**Hand-over note: visit to the national civil-protection agency**

The agency flies medicines, samples and radios to cut-off villages. It will tender for a folding six-rotor delivery drone, 2,000 a year. The tender caps the price at €4,000 without battery, so we should build it for about €1,600.

**What it carries**
- 5 kg of payload, with a take-off mass of 12 kg at most. Their flight approval ends there.
- Their container is 200 x 200 mm in plan and 250 mm high, and hangs underneath. Four M3 screws on a 45 mm square enter from below. It needs 12 V at 5 A and CAN, on a 12-pole M12 socket.

**Flying and storage**
- 30 minutes in the air without payload.
- It uses the packs they stock, both 22.2 V with QS10-S plugs: 16 Ah (180 x 76 x 60 mm, 1.9 kg) and 22 Ah (205 x 92 x 68 mm, 2.6 kg).
- Folded, it goes into a vehicle locker 600 mm each way. Ready to fly, it measures no more than 1.6 m over the turning rotors, because the landing sheets are 2 m square.
- One person in gloves unfolds it and changes the pack, without tools or loose parts.

**Conditions**
- Rain and dust: IP65 for the electronics. Air from -10 to 40 °C.
- A 3 g landing at full mass, with one side touching first.
- Each arm holds twice its full-thrust load.

**Upkeep**
- The agency's own depots do the repairs. They must be able to change a motor or a whole arm without soldering.

Processes and suppliers are open.

# The design

## What the loads come to

At 12 kg each rotor lifts 12 × 9.81 / 6 = 19.6 N in hover. I want about twice that for gusts and climbing, so a rotor must reach 39 N. A 3 g landing on one side puts 12 × 9.81 × 3 / 2 = 177 N on each of two legs.

## Getting 1.44 m into a 600 mm locker

| Choice | Taken | Rejected, and why |
|---|---|---|
| Fold | Arms drop beside the legs | Sideways: with the side arms folded aft and the rear arms forward, the pods would reach 390 mm aft and 263 mm forward, 653 mm in all. Upward: the rotors would stand at 424 + 361 = 785 mm |
| Arm lock | Threaded sleeve that clamps the tube | Snap latch: 0.25 mm of play at 48 mm from the pivot is 1.9 mm at the rotor |
| Body | One moulded tub with hinges and lock threads | Carbon plates with six milled hinge blocks: still need a sealed box, and cost more at this volume |
| Controllers | In the pods, under the rotors | In the body: six heat sources in a closed plastic box |

A €60,000 frame mould is €30 an aircraft over one year. That, set against the €1,600 aim, decides for moulding.

The propellers are 457 mm. At the height of the tips, neighbouring rotor axes are about 495 mm apart, which leaves 38 mm between discs. A 500 mm propeller would need some 43 mm more arm, and the folded pods hang only 38 mm off the ground, so the legs would have to grow too. The 30 minutes in the air call for it all the same.

## Holding an arm up

Full thrust gives 39 N × 0.361 m = 14.1 N m at the hinge; the proof load is 28 N m. Thrust presses the tube up into a half-pipe stub, so the lock does not carry it.

- The stub's lip, 48 mm from the pivot, takes 14.1 / 0.048 = 294 N.
- The 25 x 23 carbon tube sees 12.2 N m there: 12,200 / 435 mm³ = 28 MPa.
- The nylon stub, counting only its upper half, sees 11,800 / 321 mm³ = 37 MPa at its root, and 74 MPa at proof.

The sleeve slides 71 mm along the tube, and only its last turns are on the 6 mm pitch thread. It stays captive between stub and pod. Flutes give gloves a grip. A rubber buffer stops a dropped arm.

## Turning the rotors

Each propeller needs about 0.45 N m at 4,200 rpm in hover and 0.9 N m at 5,900 rpm. A 300 rpm/V motor gives 0.032 N m per ampere, so the peak torque takes some 28 A, and with losses I allow 33 A. At the controller's 40 A it would give 1.27 N m. Direct drive is enough.

Two 686 bearings carry the shaft. Lift passes through a circlip and shim to the lower bearing, which bears up against a shoulder in the motor base. A wave washer takes up the end float.

The motor is open to the air, which its bell fans through the coils. It therefore counts as wet, and the pod's deck is sealed under it.

Each blade weighs about 20 g, centred 97 mm from the shaft: 0.02 × 0.097 × 618² = 740 N at top speed. Blade eye, hub and hub plate must carry it.

## Stiff body, simple legs

An aluminium star plate ties the six corners together 47 mm above the floor. Plate and floor carry the arm moments as a pair: 14.1 / 0.047 = 300 N. The canopy is only a lid.

The legs splay by 20°. At the socket's mouth the strut sees 177 N × 126 mm = 22.3 N m. The 13 x 1.5 tube has 140 mm³, so 159 MPa, against a yield of about 240 MPa.

The pack rides on a tray in two rails under the body, with the payload plate below. The cradle is sized for the larger pack.

## Materials and processes at 2,000 a year

| Pieces | Material | Process, and what it asks |
|---|---|---|
| Frame, lock sleeves, leg sockets, tees, cradle sides, blades | PA6-GF30 | Moulded: draft, rounded inside corners. Frame holes that must line up are drilled in a jig; the sleeve's thread is cut on a lathe |
| Canopy; lamp lens | ASA; PC | Moulded |
| Pod housing and cover | Aluminium A380 | Die-cast, then milled where O-rings seal |
| Motor base and bell | Aluminium 6061-T6 | Turned, with critical seats in one chucking |
| Motor shaft | Stainless steel 420 | Turned, hardened, ground |
| Arm root, propeller hub | Aluminium 6061-T6 | Milled |
| Hub plate | Aluminium 5052-H32 | Stamped |
| Tray, payload, avionics and receiver plates | Aluminium 5052-H32, 2 mm | Laser-cut flat |
| Struts and skids; rails | Aluminium 6061-T6 | Sawn tube; sawn extrusion |
| Terminal guard | PA6-GF30 V0 | Moulded |
| Pivot pin | Stainless steel 303 | Cut from bright bar, tapped at both ends |
| Speed controller, power board | FR4 | Etched, soldered, varnished |
| Canopy gasket, damping pad; battery pad, fold buffer | Foam; rubber | Die-cut |
| Feet; nose window | Foam; acrylic | Cut from tube; laser-cut |

Arm tubes, wound stators, magnet rings, bearings, connectors, the battery plug's wire bail, regulators and avionics are bought.

## 200 amperes, and leads that fold

At full throttle the motors draw 6 × 33 = 198 A. The QS10 plug carries 180 A steadily and 300 A briefly. Hover draws 1,650 / 22.2 = 74 A. A heavy-copper board feeds each arm through a 50 A fuse and an XT60 plug. The power pair and the signal lead run inside the tube, loop over the pivot with slack, and enter the body through a grommet. Four 1.5 A contacts per pole carry the payload's 5 A.

## Building and repairing it

1. Fit inserts, the plug's bail, leg sockets and struts to the frame, then cradle, power board and skids.
2. Build motors, pods and arms apart; pin the arms in and plug them to the board.
3. Lay the plugged leads into the star plate's open slots, screw it down, test, and close the canopy.
4. Fit the propellers; plug in the battery last, and swing the bail under its plug.

With the pod's cover off, the controller pulls off the motor's three bullet pins, and four screws release the motor. To change an arm, canopy and star plate come off first, because the leads plug in under the plate. The arm's plug then passes through the 18 mm grommet hole in the body's wall, so nothing is unsoldered.

## Check against the brief

- **Payload 5 kg within 12 kg: missed.** The 7.05 kg mass budget gives 12.05 kg. My piece-by-piece estimate is 7.4 kg, which leaves 4.6 kg. The aluminium pods and the structural plate cost the difference. The aircraft must lose 7.4 - 7.0 = 0.4 kg, and whatever the larger propellers below add. Carbon, at 1.6 g/cm³ instead of 2.7, would save about 0.25 of the 0.62 kg in struts, skids and plates, leaving out the payload plate, whose clinched nuts need metal; whether thinner pod walls give the rest has to be worked out, and carbon costs more.
- **30 minutes unladen: missed.** Power scales to 1,650 × (7.05/12)^1.5 = 743 W. The 16 Ah pack (355 Wh) lasts 29 minutes to empty, or 23 on 80% of its charge. The 22 Ah pack gives 34 and 27. If the aircraft weighs 7.4 kg, each time is about 2 minutes shorter. Larger propellers are the first remedy: 500 mm, on motors wound for 300 × (457 / 500)² = 250 rpm/V so that thrust and current don't rise, would give the 22 Ah pack about 27.4 × 500 / 457 = 30 minutes on 80%. That holds only if the aircraft keeps to 7.05 kg with its longer arms and legs; at 7.4 kg it is 28, so a flight must prove it. The 16 Ah pack would reach only 25, so may the agency's 30 minutes be flown on the larger one?
- **Container: met.** 288 mm free below the plate's screws, and 223 mm between the struts at plate height.
- **Payload mount and CAN: met.** 45 mm square; 12-pole M12 socket.
- **12 V at 5 A: not shown.** The regulator is rated at just 5 A and sits in the closed body. It must be run at full load in 40 °C air, and a larger one fitted if it overheats.
- **Both packs: met** for room and plug: the larger, 205 x 92 x 68 mm, has 218 mm of tray, 116 mm between the strap slots and 79 mm up to the plug's bail. The 22 Ah pack takes another 0.7 kg off the payload, which leaves 3.9 kg. **5 kg on that pack: missed.** The aircraft would have to lose 7.4 + 0.7 - 7.0 = 1.1 kg, so may full loads be flown on the 16 Ah pack alone?
- **Locker: met.** About 521 x 475 x 515 mm; legs 43 mm longer make it 558 mm high.
- **1.6 m over rotors: met,** about 1.44 m, or 1.44 + 3 × 0.043 = 1.57 m with 500 mm propellers and their longer arms.
- **Gloves, no tools, nothing loose:** nothing is loose, the rest to be tested. The rear arms must be raised before the tray slides out. It comes right out with the pack, and would be a loose part if packs shared it. Every pack therefore gets its own tray, with pad and straps, and stays on it; we supply them with the aircraft, at extra cost.
- **IP65:** to be tested on body and pods. The motors are open, varnished and drained.
- **-10 to 40 °C:** to be tested, above all the magnet ring's press fit in the cold.
- **3 g landing:** to be tested. The strut works out at 159 MPa, and with legs 43 mm longer at 159 × (126 + 43 × tan 20°) / 126 = 179 MPa; sockets, tees and inserts are unproven, and so would carbon struts be.
- **Twice full thrust:** to be tested; the stub is the part to watch. With arms 43 mm longer the proof load is 2 × 39 × 0.404 = 31.5 N m, and the stub sees 74 × 404 / 361 = 83 MPa. Moist PA6-GF30 breaks at about 110 MPa at room temperature. What warmth and the thread's notches leave of that must be worked out, and the stub's wall thickened if it is too little.
- **Motor and arm changed without soldering: met.**
- **€1,600:** not costed. The moulded frame, laser-cut plates and sawn tubes serve it, but quotes for every piece, the carbon ones included, must settle it before we tender.

Two more weak spots. The battery plug's contacts hold it by their spring alone, and nothing cuts the pack off in flight. A plug that shakes out brings the aircraft down, so a wire bail swings under it from two lugs on the frame, and stops it after 0.6 of its 12 mm. The bail hangs shut, with its legs sprung against the lugs, and a gloved finger pushes it aft; whether it stays shut under vibration has to be tested. A step on each lug keeps its wire off the pack's leads, which it would chafe. The model still lacks the lighter pieces and the larger propellers, with their longer arms and legs, and must not be released without them. The nylon blade eye has an estimated peak of 57 MPa at its hole, and needs a spin test.

design.py (build123d, millimetres) builds the pieces and their assembly, and ends with product, the parts list, where each made piece names the folder of its shop programs. Its other words: bodies: what moves as one, the first standing still; joins: how the copies of a body hold; joints: a tree, each at 0 in the pose drawn; stops: copies that meet at the end of a range; cables: drawn only; order: each copy with the way it comes from, and how far; show: about six seconds of the product at work; carries: the load of its use; yearly: how many are made in a year; spec: the ratings, loads, sizes and flows of such a product; drives: what moves each axis; tools: tool points with their payload; balances: it walks, flies, swims or balances. Part 1 of 4:

FILE: design.py
"""Folding hexacopter with a 1000 motor circle, standing on its skids with arms and blades folded. The nose points to -y."""

import math
from functools import cache

from build123d import *


# ---------------------------------------------------------------- sizes
DRAFT, DIE_DRAFT = 1, 2.2  # degrees, on moulded and on die-cast walls
ARMS = range(0, 360, 60)  # bearings of the six arms
SIDES = (1, -1)

# Main frame. The plan is its right half, from nose to tail; nose, flank and tail are arcs.
PLAN = [(0, -154.5), (36, -148.5), (103, -98), (104.5, 0), (96, 89), (34, 138), (0, 143)]
FLOOR_Z, CREASE_Z, RIM_Z = 410, 438, 460
WALL, FLOOR_T, TUCK, RIM_IN = 3.2, 2.5, 10, 0.3  # TUCK: the wall leans in so far from the crease to the floor
EAR_ROOT, EAR_R, EAR_HALF, EAR_CORNER, EAR_UNDER, EAR_TUCK, EAR_BLEND = 84, 154, 31.5, (2.8, 5.2), 21, 2.5, 4
EAR_ROOT_BLENDS = 1.4, 2  # over and under the crease
RIB_T, RIB_H, RIB_XS, RIB_YS = 1.8, 7, (-30, 0, 30), (-100, -70.5, -43.5, -26, 26, 43.5, 70.5, 100)
TIE_T, GUSSET_FROM, GUSSET_YS, WEB_DRAFT = 2.7, 44, (43.5, 70.5), 0.6
WALL_BLEND, BOSS_BLEND, WEB_BLEND, ROOT_BLEND = 2, 1.5, 1.2, 0.7  # inside corners: floor to wall; boss to web; wall to wall; at the roots of thin ribs and bosses
FLOOR_TOP, IN_FLOOR = FLOOR_Z + FLOOR_T, FLOOR_Z + 1
VENT_COUNT, VENT_PITCH, VENT_W, VENT_TOP, VENT_DEEP = 8, 6.4, 3.2, 431, 1.6
WINDOW_W, WINDOW_H, WINDOW_T, WINDOW_Z, WINDOW_SEAT = 28, 13, 2, 445, -152.4
BREATHER_AT, BREATHER_HOLE_D, BREATHER_D, BREATHER_T = (-22, -124), 4, 10.2, 0.3  # lets the outside pressure reach the barometer
GASKET_T, GASKET_W, GASKET_SQUEEZE = 2, 3.2, 0.6
KEY_X, KEY_YS, KEY_TOP = 22, (-147, -134), 466  # two ribs in the nose, on which a canopy lands that is turned end for end
M4_HOLE_D, M4_INSERT_L, M4_BOSS_D = 5.6, 8, 11  # for standard M4 melt-in inserts
M4_HOLE_DEEP = M4_INSERT_L + 0.5
DECK_Z, SPOKE_R, SPOKE_W, SPOKE_SCREW_R, SPOKE_SCREW_Y = 457, 133.5, 28, 127.5, 7  # the avionics plate ties the six corners together
PILLAR_X, CROSS_BAR_W = 88, 18  # and the pillars over the four legs
DECK_CORE_D, DECK_HOLE_D = 5, 4.8  # the plate's inserts sit in holes that are cored small and drilled in a jig; the plate's own are ISO 273 coarse

# Arm hinge. The arm's own frame: x along the tube from the pivot, z the rotor's way.
PIVOT_R, PIVOT_Z, PIVOT_DROP, PIVOT_D = 146.5, 424, 12.5, 5
DIHEDRAL, FOLD = 8, 90
TUBE_D, TUBE_BORE, TUBE_FROM, TUBE_TO = 25, 23, 7.5, 326
CHANNEL_R, POCKET_R, POCKET_WALL, GROMMET_Z, GROMMET_REACH = 12.75, 122, 2.5, 433.2, 22
CHANNEL_DROP = 0.2  # the arch is 0.25 a side wider than the tube, and centred so far under it, so that its roof is the stop
FORK_LEAD, FORK_TOP = 2.2, 430  # the lead-in of the fork's mouth: its depth, and where it ends
CHEEK_HALF, STOP_FROM, STOP_GAP, TUNNEL_HALF, TUNNEL_END = 17.2, 11.8, 12, 3.3, 26.3
PIN_HALF, PIN_THREAD, PIN_HOLE_D = 31, 9, 5.05  # the pivot pin is bright bar h9, plain from end to end and tapped M3 at both
STUB_D, STUB_TIP_D, STUB_TAPER, STUB_TIP, STUB_BLEND = 32, 29, 35, 48, 3
FLANK_RELIEF = 0.4  # the sleeve bears on top of the stub's cone only, and so lifts the tube against the lip
THREAD_D, THREAD_PITCH, THREAD_CREST, THREAD_ANGLE, THREAD_START, THREAD_TURNS = 35, 6, 1.4, 80, 16.5, 3
ROOT_BACK, ROOT_W, ROOT_SPIGOT, SPIGOT_D, ROOT_BORE, ROOT_CHAMFER, ROOT_MOUTH_R = 5, 24.2, 32, 22.8, 17.5, 0.6, 1.5
ROOT_ARCH_DROP = 0.4  # the root's arch is centred so far under the tube, so that its back edge swings clear of the corner's roof
ROOT_SCREWS_AT, TUBE_HOLE_D = (21, 33), 3.1  # they clock the tube and back up its glue
HEEL_FACE, HEEL_FROM, HEEL_L, BUFFER = 3, 7, 18, (10, 23, 5)  # the heel and its buffer stop the fold
BUSH_D, BUSH_L, BUSH_FLANGE, BUSH_T = 6, 6, 10, 0.5
SLEEVE_D, SLEEVE_L, SLEEVE_GRIP, SLEEVE_WAIST, SLEEVE_BEAD = 41, 45, 28, 32.6, 34
SLEEVE_AT, SLEEVE_HOME, TAKE_UP = 88.5, 17.5, 5  # its mouth along the arm: as left, and on its seat; the travel that is then left, half of which takes up the play
SLEEVE_BORE, SLEEVE_NOSE_BORE, SLEEVE_MOUTH, THREAD_PLAY = 32.4, 25.4, 0.9, 0.3
RELIEF_FROM, RELIEF_TO, RING_AT, RING_GROOVE_D, RING_GROOVE_W = 21, 27, 40.3, 28.7, 2.6
FLUTE_GROUPS, FLUTES, FLUTE_STEP = 5, 6, 9

# Canopy
CANOPY_Z = RIM_Z + GASKET_T - GASKET_SQUEEZE
CANOPY_T, CANOPY_LEAN, CANOPY_BLEND = 2.2, 14, 2
LINING_BLEND = 1.2  # its inside corners
GATE_W, GATE_H = 16, 1.4  # an upright land on one ear, at which the gate is cut off
SPINE_Z, SPINE_R, SPINE_HALF, SPINE_SLOPE, SPINE_FLANK_R = 514.6, 372, 44.5, 40, 312
SHOULDER_Z, SHOULDER_R, SHOULDER_CROSS_R = 511.6, 385, 218
CAP_SCREW_R, CAP_Z, CAP_SLOPE, CAP_LEAN, CAP_SEAT_Z, CAP_BOSS_Z = 143.5, 473.5, 11, 22, 472.4, 470.2

# Rotor pod. Heights count from the tube's axis.
MOTOR_AT = 361
POD_D, POD_BORE, POD_TOP, POD_RIM, DECK_T = 58, 54, 11, -12.5, 2.5
CAST_STOCK, LEAD_IN = 0.4, 0.4  # on the castings' machined faces; the chamfer over which an O-ring enters its bore
SEAT_PAD_D, SEAT_PAD_T, PILOT_D, PILOT_H, CUP_DEEP = 30.5, 4.5, 17, 1.5, 3  # the motor's seat, which takes its heat into the housing
DRAIN_W, DRAINS = 2.5, [((0, 0), 0), ((-6, 0), 222)]  # start and bearing of the grooves that empty the seat's cup, one when folded and one in flight
NECK_D, NECK_FROM, NECK_BORE, NECK_SLIT = 31, 288, 25.05, 1.6
SAW_D, SAW_END = 50, (311, -35.5)  # the saw that slits the neck, and where its centre stops
LUGS_AT, LUG_DROP, LUG_HALF, POD_SCREW_AT, POD_SCREW_SEAT = (297, 315.5), 19.5, 4.4, 302, 16.5
NECK_SEAL_D, NECK_SEAL_T, SEAL_WASHER_T, MOTOR_WASHER_T, SPOT_D = 26.6, 4, 0.5, 1, 8
COVER_UNDER, COVER_T, FIN_H, FIN_PITCH, FIN_T = -14, 2, 2, 3.8, 1.9
COVER_GAP, COVER_SPIGOT_D, COVER_SPIGOT_BORE, COVER_SPIGOT_TOP = 0.3, 53.9, 49, -9.5  # the cover lands on the board alone, and stays so far off the rim
COVER_BOSS_D, COVER_HOLE_D, POD_VENT_AT, POD_VENT_D = 5.8, 3.4, (0, -8), 1.5  # the vent lies between two fins, under a membrane
COVER_HOLES = [(x * 15.9, y * 15.9) for x in SIDES for y in SIDES]
LAMP_AT, LAMP_L, LAMP_W = 19, 7, 9
ESC_D, ESC_Z, BOARD_T, LEAD_HOLE_D, LEAD_PAD_D = 52.4, -8.5, 1.6, 2.3, 4.6
SEAL_CORD, SEAL_GROOVE_W, SEAL_GROOVE_H = 1.5, 2, 1.15  # both O-rings of the pod are squeezed by 23%, and fill 77% of their grooves
COVER_SEAL_BORE, COVER_SEAL_Z, PHASE_SEAL_BORE = 51, -11.3, 4
PHASE_HOLE_D, BULLET_D, BULLET_SLEEVE_D, BULLET_L = 5, 3.5, 4.5, 11  # the motor plugs into its controller
PHASE_SEAT_D, PHASE_SEAT_DEEP, PHASE_WAY_D = 6.5, 3.6, 4.5  # each feed-through seals in a bore of the deck, whose floor keeps it in
PHASE_STEM, PHASE_HEAD, PHASE_BORE = (2.6, -5.5), (3.6, 1, 2), 1.8  # its pin, from the motor's underside: stem and its foot, head and its two faces, bore
HEAT_PAD = (26, 14, 1)
HEAT_PAD_AT, HEAT_PAD_GAP = (0, 8), 0.8
PHASE_PADS = [(x, 19.5) for x in (-7.5, 0, 7.5)]
ESC_PADS = {"plus": (-20.8, 4.5), "minus": (-21, -1.5), "signal": (-19.7, 9.8)}
SERVICE_LOOPS = {"plus": ((3, 3, 2), 10.5), "minus": ((5.5, 2, -2.4), 12), "signal": ((3, 2.5, 0.6), 13.5)}  # centre and radius of the turn that each lead takes over the board
MOTOR_D, BASE_T, BASE_BOSS_D, BASE_BOSS_T, POST_D, POST_H = 57, 2.5, 31, 4.5, 17, 14
MOTOR_HOLES = [(12.5 * math.cos(math.radians(a)), 12.5 * math.sin(math.radians(a))) for a in range(45, 360, 90)]
BEARING_D, BEARING_W, BEARING_SHOULDER_D, SHAFT_D = 13, 5, 10.4, 6  # two 686 bearings
BEARING_SEAT_D, BEARING_SLIDE_D = 12.99, 13.01  # N7 below; H7 above, where the outer ring slides on a wave washer
CLIP_T, CLIP_SHIM_D, CLIP_SHIM_T = 0.7, 8, 0.5  # the shim touches the inner ring alone, and keeps the circlip's lugs off the rest
STATOR_D, STATOR_H, STATOR_Z, STATOR_SEAT_D, SLOTS, POLES, AIR_GAP = 50, 8, 17, 21, 24, 28, 0.4
RING_Z, RING_H, RING_BORE = 15.5, 13, 54.4
BELL_TOP, BELL_T, BELL_HUB_D, BELL_POCKET_D = 32, 1.5, 19, 50.5
BELL_SKIRT, RING_PRESS = 2.8, 0.09
SKIRT_ROOT_R, RING_CHAMFER = 0.4, 0.5  # the ring's chamfer leads it on, and clears the radius at the skirt's root
FAN_SLOTS, FAN_SLOT_W, FAN_FROM, VANE_H = 8, 10, 16, 1.8  # the fan under the bell's closed top
FAN_SAW_D, FAN_SAW_W, FAN_SAW_AT = 20, 2.5, 31.5  # the saw that opens each slot through the rim, over the skirt, and where its centre stops
SHAFT_HEAD_D, SHAFT_HEAD_T, SHAFT_PRESS, CLIP_GROOVE_D, CLIP_GROOVE_W = 7, 1.5, 0.03, 5.7, 0.8

# Propeller
PROP_D, BLADE_PIVOT, HUB_HOLES, HUB_END_R, HUB_MID_HALF, HUB_BLOCK = 457, 19.75, 6, 6.5, 7.5, 11
HUB_T, HUB_GAP, HUB_PLATE_T, BLADE_ROOT_T, BLADE_ROOT_R, BLADE_BUSH_D, SHIM_T = 6, 7.5, 2, 6, 8.5, 6, 0.5
BLADE_TOE = 2.6  # degrees by which the folded blades close on each other
BLADE_L, BLADE_SPREAD, BLADE_RANGE = PROP_D / 2 - BLADE_PIVOT, 90 + BLADE_TOE, [-2.8, 190.3]
# station, leading edge, trailing edge, thickness, pitch angle, height of the pitch axis
BLADE_ROWS = [(5, 6, -6, 4, 0, -0.6), (12, 8, -8, 5.2, 2, -0.8), (19, 10.5, -11.5, 6, 7, -0.6), (27, 12.4, -16, 5.4, 14, 1), (35, 13.8, -20.5, 4.6, 18.5, 2.8),
              (46, 14.2, -24, 4.1, 20, 4.5), (60, 14, -23.5, 3.8, 19, 5.6), (90, 13, -21, 3.4, 16.5, 7), (120, 11.8, -18, 3, 14.5, 8.2),
              (150, 10.6, -15, 2.5, 12.5, 9), (180, 9.3, -11.8, 2.1, 11, 9.6), (200, 8.4, -9.6, 1.8, 10, 10), (BLADE_L, 7.5, -8.6, 1.4, 9, 12)]
BLADE_EDGE = 0.8  # the trailing edge's land

# Landing gear
SKID_X, SKID_L, SKID_D, SKID_WALL = 219, 364, 16, 1
FOOT_D, FOOT_L = 28, 100  # the foam's cut ends are left square
FOOT_WALL = (FOOT_D - SKID_D) / 2 + 0.25  # it grips by its own stretch
SKID_Z = FOOT_D / 2
STRUT_Y, STRUT_D, STRUT_WALL, SPLAY = 57, 13, 1.5, 20
LEG_L = (FLOOR_Z - SKID_Z) / math.cos(math.radians(SPLAY))  # from the skid's axis to the floor of the frame
LEG_X = SKID_X - LEG_L * math.sin(math.radians(SPLAY))
STRUT_FOOT, STRUT_HEAD = 17, 10  # the strut ends so far short of either
SOCKET_D, SOCKET_L, SOCKET_LUG, SOCKET_LUG_HALF, SOCKET_RIB_HALF = 18.5, 53, (13, 44), 7, 4
FLANGE_XS, FLANGE_HALF, FLANGE_T = (-13, 14), 18.5, 5
SOCKET_HOLES = [(x, y * 13.5) for x in (-8.5, 9) for y in SIDES]
STRUT_PIN_AT, LUG_WASHER_T = 22, 0.8  # a cross pin, so far down the socket, backs up the clamp
TEE_L, TEE_H, TEE_WALL, TEE_SLIT, TEE_BOSS_D, TEE_BOSS_H, TEE_SEAT = 48, 39, 2.5, 1.8, 8.6, 7.2, 5
TEE_HOLES = [(-11, 32), (11, 32), (0, 12.5)]

# Battery cradle. Its side's outer and inner lines are (x, z).
CRADLE_OUT = [(86, 292), (87, 315), (81, 339), (81, 364), (75, 381), (61, 404), (61, FLOOR_Z)]
CRADLE_IN = [(73, 292), (73, 362), (65, 381), (51, 401), (51, FLOOR_Z)]
CRADLE_HALF, POST_W, CRADLE_T = 70, 26, 2.4
HANGER_X = 56
CELL_BLEND, GROOVE_BLEND, RAIL_CHAMFER = 1.2, 1.2, 0.9  # the corners of the pockets and of the rail's groove, which the rail's chamfers clear
RAIL_X, RAIL_W, RAIL_H, RAIL_Z, RAIL_L, RAIL_SLOT, RAIL_DEEP = 70, 14, 12, 302, 228, 2.4, 5
RAIL_SCREW_X, RAIL_SCREW_YS, RAIL_PIN_Y = 79, (-57, 0, 57), -110
TRAY_T, TRAY_HALF, TRAY_L = 2, RAIL_X + RAIL_DEEP - 0.3, 218
TRAY_TOP = RAIL_Z - RAIL_SLOT / 2 + TRAY_T
PLUNGER_Y, PLUNGER_TRAVEL, PLUNGER_THREAD = 98, 4, 8
TRAY_RAMP, RAIL_FLARE = (3.5, 14), (2, 8)  # across and along: the ramp that pushes the plunger back, and the mouth of each groove
STRAP_W, STRAP_T, STRAP_X, STRAP_YS = 30, 1.5, 60, (-48, 48)
BUCKLE_AT, BUCKLE_L, BUCKLE_WIRE, STRAP_TAIL = 11, 9, 1.6, 30  # up the strap's right side
BATTERY = (76, 180, 60)
BATTERY_PAD_T = 1
PLATE_T, PAYLOAD_PITCH, CLINCH_HOLE_D = 2, 45, 4.2  # four M3 nuts take a gimbal or a drop hook

# Electrics
VOLTS, MOTOR_AMPS = 22.2, 33
POWER_LEAD, PHASE_LEAD, BATTERY_LEAD, TWIN_LEAD, SMALL_LEAD = 3.4, 1.6, 6, 3.4, 2  # 14 AWG, sleeved winding ends, 8 AWG, 2 x 20 AWG, multicore
ARM_LEADS = {"plus": (POWER_LEAD, "red", 2.4, -1.2), "minus": (POWER_LEAD, "black", -2.4, -1.2), "signal": (SMALL_LEAD, "white", 0, 2.4)}  # size, colour, place in the bundle
TWIST = 40  # a turn of the power pair
STANDOFF_L, BOARD_HALF, POWER_BOARD_T = 30, 55, 2
BOARD_TOP = DECK_Z - STANDOFF_L
BOARD_Z = BOARD_TOP - POWER_BOARD_T
BOARD_HOLES = [(x * 45, y * 26) for x in SIDES for y in SIDES]
BOARD_PADS = {"plus": (-8, 48), "minus": (8, 48)}  # this way round, the battery's field cancels the arms' at the compass
REGULATOR_PADS, VH_PIN, VH_HOLE_D = [(-9, -48), (9, -48)], 3.96, 1.7  # JST VH sockets
SIGNAL_R, LINK_AT, TERMINAL_D, TERMINAL_H, LUG_T, LUG_L = 19, (0, 0), 12, 8, 1.5, 24
GUARD_T, GUARD_WALL, GUARD_H, GUARD_HALF, GUARD_PLAY, LUG_BARREL_D = 1.8, 2, 18, 14.4, 0.2, 8.2  # the guard between and beside the battery's lugs
XT60, XT60_PIN, XT60_PIN_D, XT60_PIN_R, XT60_HOLE_D, BATTERY_HOLE_D = (16, 15.6, 8.2), 7.2, 3.5, 42, 2.7, 5.5
XT60_BODY, XT60_LEGS, XT60_SLOT = (2, 7.5), (6, 13.5), (1.7, 0.6)  # XT60PW-F: its body behind and before the pins; its legs before them, and apart; their slots
QS10_Y, QS10, QS10_L, QS10_PIN, QS10_PIN_D, CONTACT_SPRING = 114, (34, 17), 24, 16, 10, 0.25
BAIL_Y, BAIL_Z, BAIL_L, BAIL_HALF, BAIL_WIRE, BAIL_OPEN = 119, FLOOR_Z - 7, 18.6, 19.5, 2, 80  # the wire that swings under the battery's plug, and its pivot
BAIL_LUG, BAIL_LUG_HALF = (22, 25.2), 4.5  # the right one of its two lugs, across and along
BAIL_STEP, BAIL_RANGE = (18, -0.95), [-1.5, 115.9]  # the lug's step: its inner end, and its face from the pivot; the swing from there to the edge of the floor
PAYLOAD_Y, PAYLOAD_HOLE_D = -115, 16.2  # for an M12 socket of IEC 61076-2-101
PANEL_FLANGE_Z, PANEL_FLANGE_T, PANEL_EAR = 10.5, 2, 4.5  # the battery socket is screwed on two bosses
PANEL_HOLES = [(side * (QS10[0] / 2 + PANEL_EAR), QS10_Y) for side in SIDES]
AUTOPILOT, DAMPER_T = (44, 84, 16), 3
RECEIVER_D, RECEIVER_H, RECEIVER_Y, POST_L, POST_R = 50, 14, -60, 25, 29  # on brass posts close under the canopy, away from the motors' currents
POSTS = [(POST_R * math.sin(math.radians(a)), RECEIVER_Y - POST_R * math.cos(math.radians(a))) for a in range(0, 360, 120)]
RADIO, RADIO_AT = (36, 22, 11), (0, 62)
ANTENNA, NOSE_ANTENNA_Z, TAIL_ANTENNA_Z = (36, 8, 0.8), 445, 450  # one dipole stands upright in the nose and one lies across the tail, so that neither's null is the other's
REGULATOR, REGULATOR_X = (20, 34, 10), 42
LEAD_WAY_X, LEAD_WAY_Y, LEAD_WAY_W = 45, 39, 12  # slots, open to the plate's edge, into which a lead is laid with its plugs on
LEAD_WAYS = [(-LEAD_WAY_X, -LEAD_WAY_Y), (LEAD_WAY_X, -LEAD_WAY_Y), (-LEAD_WAY_X, LEAD_WAY_Y)]

# Bought units, from their data sheets
RUBBER_GROMMET_HOLE = 18  # hole in the panel
RUBBER_GROMMET_T = 2  # panel thickness
RUBBER_GROMMET_BORE = 14  # bore, for the cable
RUBBER_GROMMET_OD = 23  # flange diameter
RUBBER_GROMMET_F = 2  # flange thickness, each side
RUBBER_GROMMET_H = 6  # height over all
RUBBER_GROMMET_SKIN = 0.8  # skin that closes the bore at the outer face, 0 if open
EDGE_GROMMET_T, EDGE_GROMMET_LIP, EDGE_GROMMET_LEG = 1, 2, 10  # the strip that lines each slot: wall, lip on the plate, straight ends
HEXAGON_STANDOFF_MALE_M = 3  # both threads, major diameter
HEXAGON_STANDOFF_MALE_PITCH = 0.5  # thread pitch
HEXAGON_STANDOFF_MALE_STUD = 6  # stud length
HEXAGON_STANDOFF_MALE_AF = 5.5  # width across flats
HEXAGON_STANDOFF_MALE_DEPTH = 6  # female thread depth
STOP_PIN, STRUT_PIN = (2, 10, 0.45), (3, 18, 0.6)  # spring pins ISO 8752: diameter, which is that of the drilled hole; length; tapered ends
SPRING_WASHER_OD = 9.2  # outer diameter, greatest
SPRING_WASHER_S = 1.2  # thickness, pressed flat
SPRING_WASHER_B = 1.8  # width of the section
WAVE_WASHER_OD = 12.6  # outer diameter
WAVE_WASHER_ID = 10  # inner diameter
WAVE_WASHER_T = 0.2  # sheet thickness
WAVE_WASHER_HIGH = 0.8  # working height, as drawn
WAVE_WASHER_FREE = 1.18  # height, unloaded
DISC_SPRING_OD = 12.5  # outside
DISC_SPRING_ID = 6.2  # inside
DISC_SPRING_T = 0.35  # thickness
DISC_SPRING_FREE = 0.8  # height, unloaded
M12_SPOTS = [(3.15, 270 + 40 * k) for k in range(9)] + [(1.2, 90 + 120 * k) for k in range(3)]  # contacts' places, radius and angle
M12_PIN_D = 0.76  # pin diameter of the plug
M12_MATE = 12  # inner thread, which takes the screw of a cable plug, pitch 1
M12_CORE = 8.4  # insert diameter
M12_DEEP = 9  # depth of the room for the plug
M12_THREAD = 16  # thread in the panel, pitch 1.5
M12_FACE = 10  # front end above the seat
M12_TAIL = 9  # housing behind the seat
M12_CUP = 4  # length of the solder ends
M12_FLANGE = (20, 3)  # diameter and thickness
M12_NUT = (19, 3)  # across flats, and thickness
M12_NUT_Z = 2  # the panel that the nut is drawn on

UP, DOWN = (Align.CENTER, Align.CENTER, Align.MIN), (Align.CENTER, Align.CENTER, Align.MAX)


# ---------------------------------------------------------------- helpers
def tan(degrees):
    return math.tan(math.radians(degrees))


def polar(radius, degrees):
    return radius * math.cos(math.radians(degrees)), radius * math.sin(math.radians(degrees))


def inset(points, by):
    """An anticlockwise polygon with its sides moved in: all alike, or each by its own amount."""
    by = by if isinstance(by, list) else [by] * len(points)
    normals = [(Vector(b) - Vector(a)).normalized().rotate(Axis.Z, 90) for a, b in zip(points, points[1:] + points[:1])]
    moved = []
    for k, (x, y) in enumerate(points):
        m, n = normals[k - 1], normals[k]
        det = m.X * n.Y - m.Y * n.X
        moved.append((x + (by[k - 1] * n.Y - by[k] * m.Y) / det, y + (by[k] * m.X - by[k - 1] * n.X) / det))
    return moved


def flat(points, z=0, plane=Plane.XY):
    return Face(Wire.make_polygon([plane.from_local_coords((x, y, z)) for x, y in points]))


def oblong(x0, x1, y0, y1):
    return [(x0, y0), (x1, y0), (x1, y1), (x0, y1)]


def drafted(points, z0, z1, draft=DRAFT, plane=Plane.XY):
    """A polygon at z0 that narrows toward z1."""
    with BuildPart() as prism:
        loft([flat(points, z0, plane), flat(inset(points, abs(z1 - z0) * tan(draft)), z1, plane)], ruled=True)
    return prism.part


def peg(d, z0, z1, draft=DRAFT):
    """A round boss or core pin, d across at z0, that narrows toward z1."""
    return turned([(0, z0), (d / 2, z0), (d / 2 - abs(z1 - z0) * tan(draft), z1), (0, z1)])


def turned(profile):
    """A body of revolution about Z, from its (radius, z) outline."""
    with BuildPart() as body:
        revolve(flat(profile, plane=Plane.XZ), Axis.Z)
    return body.part


def thread(r0, r1, crest, start, degrees):
    """A right-hand ridge of the lock's thread about Z, from radius r0 to its crest at r1. It passes +X at the height start."""
    root = crest / 2 + (r1 - r0) * tan(THREAD_ANGLE / 2)
    section = flat([(r0, start - root), (r1, start - crest / 2), (r1, start + crest / 2), (r0, start + root)], plane=Plane.XZ)
    with BuildPart() as ridge:
        with BuildLine():
            Helix(THREAD_PITCH, THREAD_PITCH * degrees / 360, r1, center=(0, 0, start))
        sweep(section, is_frenet=True)
    return ridge.part


def corners(part, inside=False, degrees=25):
    """The edges at which a body's faces break by more than so many degrees: its outside corners, or its inside ones."""
    normals = {}
    for face in part.faces():
        for edge in face.edges():
            normals.setdefault(edge, []).append(face.normal_at(edge @ 0.5))
    return ShapeList(edge for edge, n in normals.items() if n[0].get_angle(n[-1]) > degrees and (n[0].cross(n[1]).dot(edge % 0.5) < 0) == inside)


def around(shape, count=len(ARMS)):
    """Copies of a feature, evenly spaced about Z."""
    return [shape.rotate(Axis.Z, k * 360 / count, transform=True) for k in range(count)]


def arm_place(raised):
    """The frame of the arm at bearing 0, raised by so many degrees from where it hangs."""
    return Pos(PIVOT_R, 0, PIVOT_Z) * Rot(0, FOLD - DIHEDRAL - raised, 0) * Pos(0, 0, PIVOT_DROP)


LOCKED, HANGING = arm_place(FOLD), arm_place(0)
ALONG_X = Plane.YZ.location  # lays a piece's Z along X
CORNERS = [Rot(0, 0, bearing) for bearing in ARMS]
GROMMET = Pos(POCKET_R, 0, GROMMET_Z) * Rot(0, 90 + DRAFT, 0)
LEGS = [Rot(0, 0, turn) * Pos(LEG_X, y * STRUT_Y, FLOOR_Z) for turn in (0, 180) for y in SIDES]
HANGERS = [(x * HANGER_X, y * STRUT_Y) for x in SIDES for y in SIDES]
PAYLOAD_HOLES = [(x * PAYLOAD_PITCH / 2, y * PAYLOAD_PITCH / 2) for x in SIDES for y in SIDES]
PILLARS = [(x * PILLAR_X, y * STRUT_Y) for x in SIDES for y in SIDES]
SPOKE_SCREWS = [tuple(Vector(SPOKE_SCREW_R, side * SPOKE_SCREW_Y).rotate(Axis.Z, bearing))[:2] for bearing in ARMS for side in SIDES]


# ---------------------------------------------------------------- body
def plan(by, z):
    """The body's plan at height z, moved in by so much."""
    points = [Vector(x, y, z) for x, y in inset(PLAN + [(-x, y) for x, y in PLAN[-2:0:-1]], by)]
    arcs = [Edge.make_three_point_arc(points[k - 1], points[k], points[k + 1]) for k in (0, 3, 6, 9)]
    lines = [Edge.make_line(points[k], points[k + 1]) for k in (1, 4, 7, 10)]
    return Face(Wire([edge for pair in zip(arcs, lines) for edge in pair]))


def ear_plan(by, z, front=None):
    """A corner's plan, with its sides moved in by so much and its face by front."""
    front = by if front is None else front
    half = [(EAR_R, EAR_HALF - EAR_CORNER[1]), (EAR_R - EAR_CORNER[0], EAR_HALF), (EAR_ROOT, EAR_HALF)]
    corner = by * 0.4 + front * 0.75
    return flat(inset(half + [(x, -y) for x, y in half[::-1]], [corner, by, 0, by, corner, front]), z)


def tub_levels(wall):
    """The heights of floor and rim, and how far the rim is moved in: outside, or behind a wall."""
    return (FLOOR_TOP, RIM_Z + 1, wall - RIM_IN) if wall else (FLOOR_Z, RIM_Z, RIM_IN)


def bowl(wall=0):
    """The frame's middle; with a wall, the room inside it."""
    floor, top, lean = tub_levels(wall)
    with BuildPart() as body:
        loft([plan(TUCK + wall * 0.8, floor), plan(wall, CREASE_Z), plan(lean, top)], ruled=True)
    return body.part


def corner_housing(wall=0):
    """One of the frame's six corners; with a wall, the room inside it."""
    floor, top, lean = tub_levels(wall)
    levels = [ear_plan(wall + EAR_TUCK, floor, wall + 1), ear_plan(wall, CREASE_Z), ear_plan(lean, top)]
    with BuildPart() as ear:
        loft([level.fillet_2d(WALL_BLEND if wall else EAR_BLEND, level.vertices().sort_by(Axis.X)[2:]) for level in levels], ruled=True)
        split(bisect_by=Plane(LOCKED * Pos(0, 0, floor - FLOOR_Z - EAR_UNDER)))
    return ear.part


def tub():
    """The frame's outer body. Its corners blend into its middle, on each side of the parting."""
    with BuildPart() as whole:
        add(bowl())
        add(around(corner_housing()))
    with BuildPart() as body:
        for keep, radius in zip((Keep.TOP, Keep.BOTTOM), EAR_ROOT_BLENDS):
            with BuildPart() as half:
                add(whole.part)
                split(bisect_by=Plane.XY.offset(CREASE_Z), keep=keep)
                fillet(corners(half.part, inside=True), radius)
    return body.part


def channel(radius, back, front):
    """The arch in which a raised arm lies, open below, from the radius back to front."""
    foot = radius + 40 * tan(DRAFT * 0.7)
    with BuildPart() as arch:
        with BuildSketch(Plane(LOCKED * Pos(0, 0, -CHANNEL_DROP) * ALONG_X)):
            with BuildLine():
                ThreePointArc((radius, 0), (0, radius), (-radius, 0))
                Polyline((-radius, 0), (-foot, -40), (foot, -40), (radius, 0))
            make_face()
        extrude(amount=60, both=True)
        split(bisect_by=Plane((back, 0, GROMMET_Z), z_dir=(1, 0, -tan(DRAFT))))
        split(bisect_by=Plane.YZ.offset(front), keep=Keep.BOTTOM)
    return arch.part


def stub():
    """The threaded half pipe over which the sleeve locks the arm."""
    lead, place, face = 45, LOCKED * ALONG_X, EAR_R - 0.5  # lead: degrees of each ridge before it passes the side
    with BuildPart() as neck:  # blended into the corner's face
        add(place * Rot(0, 0, -90) * peg(STUB_D, 0, STUB_TAPER, 0))
        with Locations((face, 0, PIVOT_Z + PIVOT_DROP)):
            Box(STUB_D, 2 * STUB_D, 2 * STUB_D, align=(Align.MAX, Align.CENTER, Align.CENTER))
        fillet(neck.edges().filter_by(lambda e: e.geom_type != GeomType.LINE and e.center().X < EAR_R), STUB_BLEND)
        split(bisect_by=Plane.YZ.offset(face))
    with BuildPart() as pipe:
        add(place.inverse() * neck.part)
        rims = [(STUB_D / 2, 0, STUB_TAPER), (STUB_TIP_D / 2 - FLANK_RELIEF, FLANK_RELIEF, STUB_TIP)]
        loft([Face(Wire.make_circle(r, Plane((0, y, z), x_dir=(0, -1, 0)))) for r, y, z in rims], ruled=True)
        for k in range(THREAD_TURNS):
            add(thread(STUB_D / 2 - 0.3, THREAD_D / 2, THREAD_CREST, THREAD_START + (k - lead / 360) * THREAD_PITCH, 180 + 2 * lead), rotation=(0, 0, -lead))
        with BuildSketch(Plane.ZY):
            Polygon((-1, -7.3), (-1, -30), (STUB_TIP + 8, -30), (STUB_TIP + 8, 15), (STUB_TIP + 3, 15), (STUB_TIP - 1.3, -3.5), align=None)
        extrude(amount=30, both=True, mode=Mode.SUBTRACT)
    return place * pipe.part


def tunnels():
    """Two hollows, open below, in which the pivot pin passes from the cheeks to the corner's sides outside the sealed room."""
    with BuildPart() as hollows:
        add(drafted(oblong(PIVOT_R - TUNNEL_HALF - 0.2, PIVOT_R + TUNNEL_HALF + 0.2, CHEEK_HALF, TUNNEL_END), FLOOR_Z, PIVOT_Z + TUNNEL_HALF, 0.7))
        fillet(hollows.edges().filter_by(lambda e: e.center().Z > IN_FLOOR), WEB_BLEND)
        mirror(about=Plane.XZ)
    return hollows.part


def key_rib(side, z0, z1, front):
    narrow = (z0 - FLOOR_Z) * tan(0.55)
    return drafted(inset(oblong(side * KEY_X - TIE_T / 2, side * KEY_X + TIE_T / 2, front, KEY_YS[1]), narrow), z0, z1, 0.55)


def web(y, outline):
    """An upright plate across the frame, from its (x, z) outline."""
    with BuildPart() as plate:
        extrude(flat(outline, -y, Plane.XZ), TIE_T, both=True)
        for side in SIDES:
            split(bisect_by=Plane((0, y + side * TIE_T / 2, IN_FLOOR), z_dir=(0, side, tan(WEB_DRAFT))), keep=Keep.BOTTOM)
    return plate.part


def leg_webs(side):
    """Two gussets that take a leg's moments to the wall, and between them the web on which its pillar stands."""
    end = EAR_ROOT + 22
    gusset = [(GUSSET_FROM, IN_FLOOR), (GUSSET_FROM + 0.2, FLOOR_TOP + RIB_H + 1), (end, CREASE_Z + 10), (end, IN_FLOOR)]
    stay = [(HANGER_X + 4, IN_FLOOR), (PILLAR_X - 8, DECK_Z - 0.5), (end, DECK_Z - 0.5), (end, IN_FLOOR)]
    return [*[web(side * y, gusset) for y in GUSSET_YS], web(side * STRUT_Y, stay)]


def leg_footing():
    """A leg's webs with its four bosses and its pillar, blended into each other and into the floor."""
    with BuildPart() as footing:
        add(leg_webs(1))
        with Locations(*[LEGS[0] * Pos(x, y) for x, y in SOCKET_HOLES]):
            add(peg(8.5, 1, 11))
        with Locations((PILLAR_X, STRUT_Y)):
            add(peg(M4_BOSS_D - 0.4, IN_FLOOR, DECK_Z, 0.55))
        fillet(corners(footing.part, inside=True).filter_by(lambda e: e.center().Z < DECK_Z - 2), BOSS_BLEND)
        with Locations((LEG_X, STRUT_Y, FLOOR_TOP)):
            Box(LEG_X, STRUT_Y, FLOOR_TOP - IN_FLOOR, align=DOWN)
        fillet(corners(footing.part, inside=True).filter_by_position(Axis.Z, FLOOR_TOP - 0.01, FLOOR_TOP + 0.01), WEB_BLEND)
    return footing.part


def floor_rib(start, end, high):
    """A thin rib on the floor, along X, with its root rounded."""
    root, top = RIB_T / 2, RIB_T / 2 - high * tan(DRAFT)
    half = [(root + 1, IN_FLOOR), (root + 1, FLOOR_TOP), (root, FLOOR_TOP), (top, FLOOR_TOP + high)]
    with BuildPart() as rib:
        with BuildSketch(Plane.YZ.offset(start)) as section:
            Polygon(*half, *[(-y, z) for y, z in half[::-1]], align=None)
            fillet(section.vertices().group_by(Axis.Y)[1].sort_by(Axis.X)[1:3], ROOT_BLEND)
        extrude(amount=end - start)
    return rib.part


def floor_boss(d, top):
    """A boss on the floor, with its root rounded."""
    with BuildPart() as boss:
        add([peg(d, IN_FLOOR, top), peg(d + 3 * ROOT_BLEND, FLOOR_TOP, IN_FLOOR, 0)])
        fillet(corners(boss.part, inside=True), ROOT_BLEND)
    return boss.part


@cache
def vault():
    """The wall round a corner's pocket."""
    with BuildPart() as arch:
        add(channel(CHANNEL_R + POCKET_WALL, POCKET_R - RUBBER_GROMMET_T, EAR_R - 1))
        fillet(corners(arch.part).filter_by(lambda e: e.center().X < POCKET_R and e.center().Z > FLOOR_Z), WALL_BLEND)
    return arch.part


def corner_room(long):
    """The room in a corner, round the vault and the mound over the pivot pin. Across a long corner a tie carries the wall on."""
    mound = oblong(PIVOT_R - TUNNEL_HALF - POCKET_WALL - 0.2, EAR_R, -EAR_HALF, EAR_HALF)
    with BuildPart() as room:
        add(corner_housing(WALL))
        add([vault(), drafted(mound, FLOOR_Z, PIVOT_Z + TUNNEL_HALF + POCKET_WALL, 0.7)], mode=Mode.SUBTRACT)
        if long:
            with BuildPart(mode=Mode.SUBTRACT):
                loft([plan(RIM_IN, IN_FLOOR), plan(RIM_IN + 0.45, DECK_Z - 0.5)], ruled=True)
                loft([plan(RIM_IN + TIE_T, IN_FLOOR), plan(RIM_IN + TIE_T - 0.45, DECK_Z - 0.5)], ruled=True, mode=Mode.SUBTRACT)
        fillet(corners(room.part).filter_by(lambda e: e.center().Z < RIM_Z and e.center().X > EAR_ROOT + 1), WEB_BLEND)
        if not long:
            split(bisect_by=Plane.YZ.offset(POCKET_R - 15))
    return room.part


@cache
def frame_room():
    """The room in the frame, less the pockets, bosses and ribs that stand in it, with its corners rounded."""
    def lining(degrees=25):
        return corners(room.part, degrees=degrees).filter_by(lambda e: e.center().Z < RIM_Z and e.center().X > 0.1)

    right, short = [CORNERS[k] for k in (0, 1, -1)], corner_room(long=False)
    with BuildPart() as room:  # its right half
        add(bowl(WALL))
        split(bisect_by=Plane.YZ)
        fillet(lining(10), WALL_BLEND)
        add([*[corner * vault() for corner in right[1:]], key_rib(1, IN_FLOOR, RIM_Z + 2, PLAN[0][1]), *leg_webs(1), *leg_webs(-1)], mode=Mode.SUBTRACT)
        fillet(lining(), WEB_BLEND)
        add([corner_room(long=True), *[corner * short for corner in right[1:]]])
        posts = [Pos(CAP_SCREW_R, 0) * peg(M4_BOSS_D, CREASE_Z + 9, CAP_BOSS_Z), *[Pos(SPOKE_SCREW_R, side * SPOKE_SCREW_Y) * peg(M4_BOSS_D - 0.6, CREASE_Z, DECK_Z, 0.55) for side in SIDES]]
        add([corner * post for corner in right for post in posts], mode=Mode.SUBTRACT)
        fillet(room.edges(Select.NEW).filter_by(lambda e: e.center().Z < DECK_Z - 1), ROOT_BLEND)
        footing = leg_footing()
        add([footing, footing.mirror(Plane.XZ)], mode=Mode.SUBTRACT)
        ends = [GUSSET_FROM + 3 if abs(y) in GUSSET_YS else 102 if abs(y) < EAR_HALF else RIB_XS[-1] + 6 for y in RIB_YS]
        add([*[Pos(x, 0) * Rot(0, 0, 90) * floor_rib(RIB_YS[0], RIB_YS[-1], RIB_H) for x in RIB_XS[1:]], *[Pos(0, y) * floor_rib(-1, end, RIB_H + 0.5) for y, end in zip(RIB_YS, ends)]], mode=Mode.SUBTRACT)
        bosses = ((BOARD_HOLES, 8.5, BOARD_Z), (HANGERS, 12, FLOOR_Z + 4), (PANEL_HOLES, 6.6, FLOOR_Z + PANEL_FLANGE_Z))
        add([Pos(x, y) * floor_boss(d, top) for places, d, top in bosses for x, y in places if x > 0], mode=Mode.SUBTRACT)
        mirror(about=Plane.YZ)
    return room.part


def connector_plan(size, play=0):
    """The keyed section of a power connector: two corners are cut off."""
    w, h = size[0] / 2, size[1] / 2
    return inset([(-w, -h), (w - h / 2, -h), (w, -h / 2), (w, h / 2), (w - h / 2, h), (-w, h)], -play)


def floor_holes():
    """What passes through the frame's floor: the cradle's screws, the battery and payload sockets, and the breather."""
    with BuildPart() as holes:
        with Locations(*HANGERS):
            add(peg(4.6, FLOOR_Z, FLOOR_Z + 4))
        with Locations(BREATHER_AT):
            add(peg(BREATHER_HOLE_D, FLOOR_Z, FLOOR_Z + FLOOR_T))
        with Locations((0, QS10_Y)):
            add(drafted(connector_plan(QS10, 0.12), FLOOR_Z, FLOOR_Z + FLOOR_T))
        with Locations((0, PAYLOAD_Y)):
            add(peg(PAYLOAD_HOLE_D + 0.1, FLOOR_Z, FLOOR_Z + FLOOR_T))
    return holes.part


def window_opening():
    nose = Plane.XZ.shift_origin((0, 0, WINDOW_Z))
    with BuildPart() as opening:
        add(drafted(oblong(-WINDOW_W / 2 - 0.3, WINDOW_W / 2 + 0.3, -WINDOW_H / 2 - 0.3, WINDOW_H / 2 + 0.3), 5 - WINDOW_SEAT, -WINDOW_SEAT, 2, nose))
        add(drafted(oblong(-9, 9, -4, 4), -WINDOW_SEAT, -WINDOW_SEAT - 2.4, 2, nose))
    return opening.part


def pocket():
    """A corner's pocket, with the two ribs on which the folded arm's buffer lands."""
    with BuildPart() as stops:
        add([drafted(oblong(PIVOT_R - HEEL_L - 0.3, PIVOT_R - STOP_FROM + 0.3, *sorted((side * STOP_GAP / 2, side * 14.5))), CREASE_Z + 14, FLOOR_Z, 0.6) for side in SIDES])
        split(bisect_by=Plane(HANGING * Pos(HEEL_FACE - BUFFER[2], 0, 0) * ALONG_X), keep=Keep.BOTTOM)
    mouth = [(EAR_R - FORK_LEAD - 1, CHANNEL_R - 0.3), (EAR_R + 2, CHANNEL_R + FORK_LEAD + 0.5)]
    with BuildPart() as hollow:
        add(channel(CHANNEL_R, POCKET_R, EAR_R + 45))
        fillet(corners(hollow.part).filter_by(lambda e: e.center().X < POCKET_R + 1 and e.center().Z > FLOOR_Z), RUBBER_GROMMET_T / 2)
        add(drafted([(x, -y) for x, y in mouth] + mouth[::-1], FLOOR_Z, FORK_TOP))
        add(stops.part, mode=Mode.SUBTRACT)
    return hollow.part


def insert_hole(top, bottom):
    """The hole for an M4 insert, and under it the core that keeps its boss thin."""
    seat = top - M4_HOLE_DEEP
    return turned([(0, top), (M4_HOLE_D / 2, top), (M4_HOLE_D / 2, seat), (2.5, seat), (2.5 - (seat - bottom) * tan(0.55), bottom), (0, bottom)])


def drilled_insert_hole(top):
    """The same, drilled: it ends in the drill's point."""
    seat, r = top - M4_HOLE_DEEP, M4_HOLE_D / 2
    return turned([(0, top), (r, top), (r, seat), (0, seat - r * tan(31))])


def bail_lug():
    """The right one of the two lugs under the floor in which the plug's bail swings. Its step stops the bail short of the pack's leads."""
    (inner, outer), half, step, face = BAIL_LUG, BAIL_LUG_HALF, BAIL_STEP[0], BAIL_Y + BAIL_STEP[1]
    front, back = BAIL_Y - half, BAIL_Y + half
    with BuildPart() as lug:
        add(drafted([(step, front), (outer, front), (outer, back), (inner, back), (inner, face), (step, face)], IN_FLOOR, BAIL_Z - 8))
        fillet(lug.edges().filter_by(lambda e: e.bounding_box().size.Z > 1), 1)
        with Locations(((step + outer) / 2, BAIL_Y, FLOOR_Z)):
            Box(outer - step + 2, 2 * half + 2, IN_FLOOR - FLOOR_Z, align=UP)
        fillet(corners(lug.part, inside=True), ROOT_BLEND)
    return lug.part


def vents():
    """The row of grooves under the nose window. They are blind, so that rain stays out."""
    with BuildPart() as grooves:
        for k in range(VENT_COUNT):
            x = (k - (VENT_COUNT - 1) / 2) * VENT_PITCH
            add(drafted(oblong(x - VENT_W / 2 - 0.3, x + VENT_W / 2 + 0.3, PLAN[0][1] - 5, PLAN[0][1] + 20), FLOOR_Z - 1, VENT_TOP))
        loft([plan(TUCK * 30 / 28 + VENT_DEEP, FLOOR_Z - 2), plan(VENT_DEEP, CREASE_Z)], ruled=True, mode=Mode.SUBTRACT)
    return grooves.part

@cache
def make_main_frame(drilled=True):
    with BuildPart() as pad:  # the seats of the pivot's washers
        add(drafted(oblong(PIVOT_R - 14, PIVOT_R + 4, -PIN_HALF - 0.08, PIN_HALF + 0.08), CREASE_Z - 2, FLOOR_Z, 0.55))
        split(bisect_by=Plane(LOCKED * Pos(0, 0, -EAR_UNDER)))
        split(bisect_by=Plane((PIVOT_R - 7, 0, PIVOT_Z), z_dir=(1, 0, 0.25)))
    with BuildPart() as head:  # of a boss for the canopy
        add([peg(M4_BOSS_D - 2 * (RIM_Z - CREASE_Z - 9) * tan(DRAFT), RIM_Z, CAP_BOSS_Z - 1.2), peg(M4_BOSS_D - 0.8, CAP_BOSS_Z - 1.2, CAP_BOSS_Z, 35)])
    holes = around(Pos(CAP_SCREW_R, 0) * insert_hole(CAP_BOSS_Z, CREASE_Z + 14))
    holes += [Pos(at) * peg(DECK_CORE_D, DECK_Z, DECK_Z - M4_INSERT_L, 0.55) for at in SPOKE_SCREWS] + [Pos(at) * peg(DECK_CORE_D, DECK_Z, FLOOR_Z + 3.5, 0.55) for at in PILLARS]
    holes += [Pos(at) * peg(4, BOARD_Z, BOARD_Z - 10.5, 0) for at in BOARD_HOLES] + [leg * Pos(at) * peg(4, 0, 8.5, 0) for leg in LEGS for at in SOCKET_HOLES]  # for M3 inserts
    holes += [Pos(at) * peg(2.45, FLOOR_Z + PANEL_FLANGE_Z, FLOOR_Z + 2.2, 0.55) for at in PANEL_HOLES]  # for tapping screws
    with BuildPart() as frame:
        add(tub())
        add(around(pad.part) + around(stub()))
        add([*around(pocket()), *around(tunnels()), vents()], mode=Mode.SUBTRACT)
        add(frame_room(), mode=Mode.SUBTRACT)
        add([*[key_rib(side, RIM_Z, KEY_TOP, KEY_YS[0]) for side in SIDES], *around(Pos(CAP_SCREW_R, 0) * head.part)])
        lug = bail_lug()
        add([lug, lug.mirror(Plane.YZ)])
        add([*holes, window_opening(), floor_holes()], mode=Mode.SUBTRACT)
        if drilled:
            bores = [Pos(at) * drilled_insert_hole(DECK_Z) for at in SPOKE_SCREWS + PILLARS]
            bores += [corner * Pos(PIVOT_R, 0, PIVOT_Z) * Rot(90, 0, 0) * peg(PIN_HOLE_D, -EAR_HALF - 0.5, EAR_HALF + 0.5, 0) for corner in CORNERS]
            bores += [corner * GROMMET * peg(RUBBER_GROMMET_HOLE, -GROMMET_REACH, GROMMET_REACH, 0) for corner in CORNERS]  # through stops, wall and tie; it passes the arm's plug
            bores += [Pos(0, BAIL_Y, BAIL_Z) * Rot(0, 90, 0) * peg(BAIL_WIRE + 0.1, -BAIL_LUG[1] - 1, BAIL_LUG[1] + 1, 0)]  # through both of the bail's lugs
            add(bores, mode=Mode.SUBTRACT)
    return frame.part


def make_canopy_gasket():
    def rim(by):
        with BuildSketch() as outline:
            add(plan(by, 0))
            with PolarLocations(0, len(ARMS)):
                add(ear_plan(by, 0))
        return outline.sketch

    with BuildPart() as gasket:
        extrude(rim(RIM_IN), GASKET_T, dir=(0, 0, 1))
        extrude(rim(RIM_IN + GASKET_W), GASKET_T, dir=(0, 0, 1), mode=Mode.SUBTRACT)
    return gasket.part


def roof(edge, top, radius):
    """What lies under a line across the canopy that is swept fore and aft on an arc of that radius."""
    a, b = edge @ 0, edge @ 1
    section = Face(Wire([edge, *Wire.make_polygon([b, (b.X, 0, CREASE_Z - 60), (a.X, 0, CREASE_Z - 60), a], close=False).edges()]))
    axis = Axis((0, 0, top - radius), (1, 0, 0))
    with BuildPart() as swept:
        revolve(section.rotate(axis, -40), axis, 80)
    return swept.part


def crown(half, top, radius):
    drop = radius - math.sqrt(radius**2 - half**2)
    return Edge.make_three_point_arc((-half, 0, top - drop), (0, 0, top), (half, 0, top - drop))


@cache
def hood(wall=0):
    """The canopy's outer body; with a wall, the room under it."""
    base, high, blend = CANOPY_Z - bool(wall), 60, LINING_BLEND if wall else CANOPY_BLEND
    lean, side = high * tan(CANOPY_LEAN), RIM_IN + wall * 1.03 - bool(wall) * tan(CANOPY_LEAN)
    edge_z = SPINE_Z - SPINE_HALF**2 / (2 * SPINE_R) - wall / math.cos(math.radians(SPINE_SLOPE))
    with BuildPart() as spine:
        add(roof(crown(70, SPINE_Z - wall, SPINE_R - wall), SPINE_Z - wall, SPINE_R - wall))
        for way in SIDES:
            flank = Edge.make_line((way * (SPINE_HALF + 20), 0, edge_z - 20 * tan(SPINE_SLOPE)), (-way * 71, 0, edge_z + (71 + SPINE_HALF) * tan(SPINE_SLOPE)))
            add(roof(flank, edge_z, SPINE_FLANK_R - wall), mode=Mode.INTERSECT)
    with BuildPart() as ear:
        loft([ear_plan(side, base), ear_plan(side + 30 * tan(CAP_LEAN), base + 30, side + 30 * tan(10))], ruled=True)
        split(bisect_by=Plane((CAP_SCREW_R, 0, CAP_Z - wall), z_dir=(tan(CAP_SLOPE), 0, 1)), keep=Keep.BOTTOM)
        split(bisect_by=Plane((EAR_R - 2.2, 0, CANOPY_Z + 7.6), z_dir=(1, 0, 0.85)).offset(-wall), keep=Keep.BOTTOM)
        for way in SIDES:  # the facets at its corners
            split(bisect_by=Plane((EAR_R - 2, way * (EAR_HALF - 4), CANOPY_Z + 2.5), z_dir=(0.62, way * 0.62, 0.55)).offset(-wall), keep=Keep.BOTTOM)
        fillet(ear.edges().filter_by(lambda e: e.bounding_box().max.Z > base + 0.5 and e.center().X > EAR_ROOT + 1), blend)
    with BuildPart() as body:
        add(roof(crown(115, SHOULDER_Z - wall, SHOULDER_CROSS_R - wall), SHOULDER_Z - wall, SHOULDER_R - wall))
        split(bisect_by=Plane.YZ.offset(SPINE_HALF - 8))
        mirror(about=Plane.YZ)
        add(spine.part)
        loft([plan(side, base), plan(side + lean, base + high)], ruled=True, mode=Mode.INTERSECT)
        fillet(body.edges().filter_by(lambda e: e.bounding_box().max.Z > base + 0.5), blend)
        add(around(ear.part))
        if not wall:  # the ears blend into the hood
            fillet(body.edges(Select.NEW).filter_by(lambda e: e.bounding_box().max.Z > base + 0.5), EAR_BLEND - 1)
    return body.part


def canopy_holes():
    with BuildPart() as holes:
        with PolarLocations(CAP_SCREW_R, len(ARMS)):
            add(peg(4.5, CAP_SEAT_Z, CAP_BOSS_Z, 0))
    return holes.part


@cache
def make_canopy():
    with BuildPart() as room:
        add(hood(CANOPY_T))
        with PolarLocations(CAP_SCREW_R, len(ARMS)):
            add(peg(12, CAP_Z + 2, CAP_BOSS_Z, 5), mode=Mode.SUBTRACT)
    with BuildPart() as canopy:
        add(hood())
        add(drafted(oblong(EAR_R - RIM_IN - 1.5, EAR_R - RIM_IN + 0.05, -GATE_W / 2 - 1, GATE_W / 2 + 1), CANOPY_Z, CANOPY_Z + GATE_H))
        add(room.part, mode=Mode.SUBTRACT)
        with PolarLocations(CAP_SCREW_R, len(ARMS)):
            add(peg(8.8, CAP_Z + 3, CAP_SEAT_Z, 4), mode=Mode.SUBTRACT)
        add(canopy_holes(), mode=Mode.SUBTRACT)
    return canopy.part


def make_nose_window():
    with BuildPart() as window:
        with BuildSketch():
            RectangleRounded(WINDOW_W, WINDOW_H, 1.5)
        extrude(amount=WINDOW_T)
    return window.part


# ---------------------------------------------------------------- arm
def root_outline():
    """The arm root, seen along the tube."""
    half, centre, low = ROOT_W / 2, -ROOT_ARCH_DROP, -PIVOT_DROP - HEEL_L
    with BuildSketch() as outline:
        with BuildLine():
            ThreePointArc((half, centre), (0, centre + half), (-half, centre))
            Polyline((-half, centre), (-half, low), (half, low), (half, centre))
        make_face()
        fillet(outline.vertices().group_by(Axis.Y)[0], 1)
    return outline.sketch


def make_arm_root():
    end = TUBE_FROM + ROOT_SPIGOT
    with BuildPart() as root:
        extrude(Plane.YZ.offset(-ROOT_BACK) * root_outline(), ROOT_BACK + TUBE_FROM, dir=(1, 0, 0))
        with BuildSketch(Plane.XZ):  # a step leaves the heel, which carries the fold's buffer
            with Locations((HEEL_FACE, -PIVOT_DROP - HEEL_FROM)):
                Rectangle(HEEL_L, HEEL_L, align=Align.MAX)
        extrude(amount=ROOT_W, both=True, mode=Mode.SUBTRACT)
        with BuildSketch(Plane.YZ.offset(TUBE_FROM)):  # bonded in the tube
            Circle(SPIGOT_D / 2)
        extrude(amount=ROOT_SPIGOT)
        with BuildSketch(Plane.YZ):  # passes the arm's plug
            Circle(ROOT_BORE / 2)
        extrude(amount=end, both=True, mode=Mode.SUBTRACT)
        rims = root.edges().filter_by(GeomType.CIRCLE).group_by(Axis.X)
        chamfer(rims[-1], ROOT_CHAMFER)
        fillet(root.faces().sort_by(Axis.X)[0].inner_wires()[0].edges(), ROOT_MOUTH_R)  # the leads bend over it
        with Locations(Pos(0, 0, -PIVOT_DROP) * Rot(90, 0, 0)):  # reamed for the two bushes
            Cylinder(BUSH_D / 2, ROOT_W, mode=Mode.SUBTRACT)
        with Locations(*[(at, 0) for at in ROOT_SCREWS_AT]):  # tapped M3
            Cylinder(1.5, SPIGOT_D, align=DOWN, mode=Mode.SUBTRACT)
    return root.part


def make_fold_buffer():
    """An arm that is let go falls with 1.4 J. The buffer gives 1.3 under it and holds the blow to 21 N m."""
    return make_pad(*BUFFER)


def make_pivot_pin():
    with BuildPart() as pin:
        Cylinder(PIVOT_D / 2, 2 * PIN_HALF)
        chamfer(pin.edges().filter_by(GeomType.CIRCLE), 0.2)
        add([peg(3, side * PIN_HALF, side * (PIN_HALF - PIN_THREAD), 0) for side in SIDES], mode=Mode.SUBTRACT)
        add([peg(2.5, side * PIN_HALF, side * (PIN_HALF - PIN_THREAD - 2), 0) for side in SIDES], mode=Mode.SUBTRACT)
    return pin.part


def make_arm_tube():
    """Its three holes are drilled in one jig, and square the rotor's axis to the hinge."""
    with BuildPart() as tube:
        add(ALONG_X * turned(oblong(TUBE_BORE / 2, TUBE_D / 2, TUBE_FROM, TUBE_TO)))
        with Locations((POD_SCREW_AT, 0)):
            Cylinder(TUBE_HOLE_D / 2, TUBE_D, align=UP, mode=Mode.SUBTRACT)
        with Locations(*[(at, 0) for at in ROOT_SCREWS_AT]):
            Cylinder(TUBE_HOLE_D / 2, TUBE_D, align=DOWN, mode=Mode.SUBTRACT)
    return tube.part


SEAT_Z = STUB_TIP - SLEEVE_HOME  # where the stub's tip lies in the locked sleeve
SEAT_SLOPE = (STUB_D - STUB_TIP_D) / 2 / (STUB_TIP - STUB_TAPER)
GROOVE_D = THREAD_D + 2 * THREAD_PLAY
GROOVE_START = (THREAD_START - SLEEVE_AT) % THREAD_PITCH - THREAD_PITCH  # the sleeve's thread runs on from the stub's


def sleeve_seat(stock=0):
    """The cone that rides up the stub's, and the nose that grips the tube, as (radius, z) from the mouth inward."""
    seat, nose, shoulder = STUB_TIP_D / 2 + 0.02 - stock, SLEEVE_NOSE_BORE / 2 - stock, SEAT_Z + TAKE_UP
    return [(seat + (SEAT_Z - RELIEF_TO) * SEAT_SLOPE, RELIEF_TO), (seat - TAKE_UP * SEAT_SLOPE, shoulder), (nose + stock / 4, shoulder), (nose, SLEEVE_L - 0.5)]


@cache
def make_lock_sleeve(threaded=True):
    with BuildPart() as sleeve:
        add(turned([(SLEEVE_BORE / 2 + 0.25, SLEEVE_MOUTH), (SLEEVE_BORE / 2 + 0.25 + SLEEVE_MOUTH, 0), (SLEEVE_D / 2 - 0.6, 0), (SLEEVE_D / 2, 0.6), (SLEEVE_D / 2 - 0.35, SLEEVE_GRIP - 2), (SLEEVE_WAIST / 2 + 0.9, SLEEVE_GRIP + 6),
                    (SLEEVE_WAIST / 2, SLEEVE_L - 6.5), (SLEEVE_BEAD / 2, SLEEVE_L - 4), (SLEEVE_BEAD / 2 - 0.1, SLEEVE_L - 0.6), (SLEEVE_BEAD / 2 - 0.7, SLEEVE_L),
                    (SLEEVE_NOSE_BORE / 2 + 0.5, SLEEVE_L), *sleeve_seat(0 if threaded else 0.35)[::-1], (SLEEVE_BORE / 2 - 0.03, RELIEF_TO)]))
        flute = drafted([(SLEEVE_D / 2 - 1.2, -0.45), (SLEEVE_D / 2 + 1, -1.7), (SLEEVE_D / 2 + 1, 1.7), (SLEEVE_D / 2 - 1.2, 0.45)], SLEEVE_GRIP + 4, 3, 0.55)
        with Locations(*[Rot(0, 0, 90 + group * 360 / FLUTE_GROUPS + (k - (FLUTES - 1) / 2) * FLUTE_STEP) for group in range(FLUTE_GROUPS) for k in range(FLUTES)]):
            add(flute, mode=Mode.SUBTRACT)
        if threaded:  # seat, thread and grooves are cut on the lathe instead of an unscrewing core
            for k in range(round((RELIEF_FROM + 3 - GROOVE_START) / THREAD_PITCH)):
                add(thread(SLEEVE_BORE / 2 - 0.15, GROOVE_D / 2, THREAD_CREST, GROOVE_START + k * THREAD_PITCH, 360), mode=Mode.SUBTRACT)
            add(peg(GROOVE_D + 0.1, RELIEF_FROM, RELIEF_TO, 0), mode=Mode.SUBTRACT)
            add(peg(RING_GROOVE_D, RING_AT - RING_GROOVE_W / 2, RING_AT + RING_GROOVE_W / 2, 0), mode=Mode.SUBTRACT)
    return sleeve.part
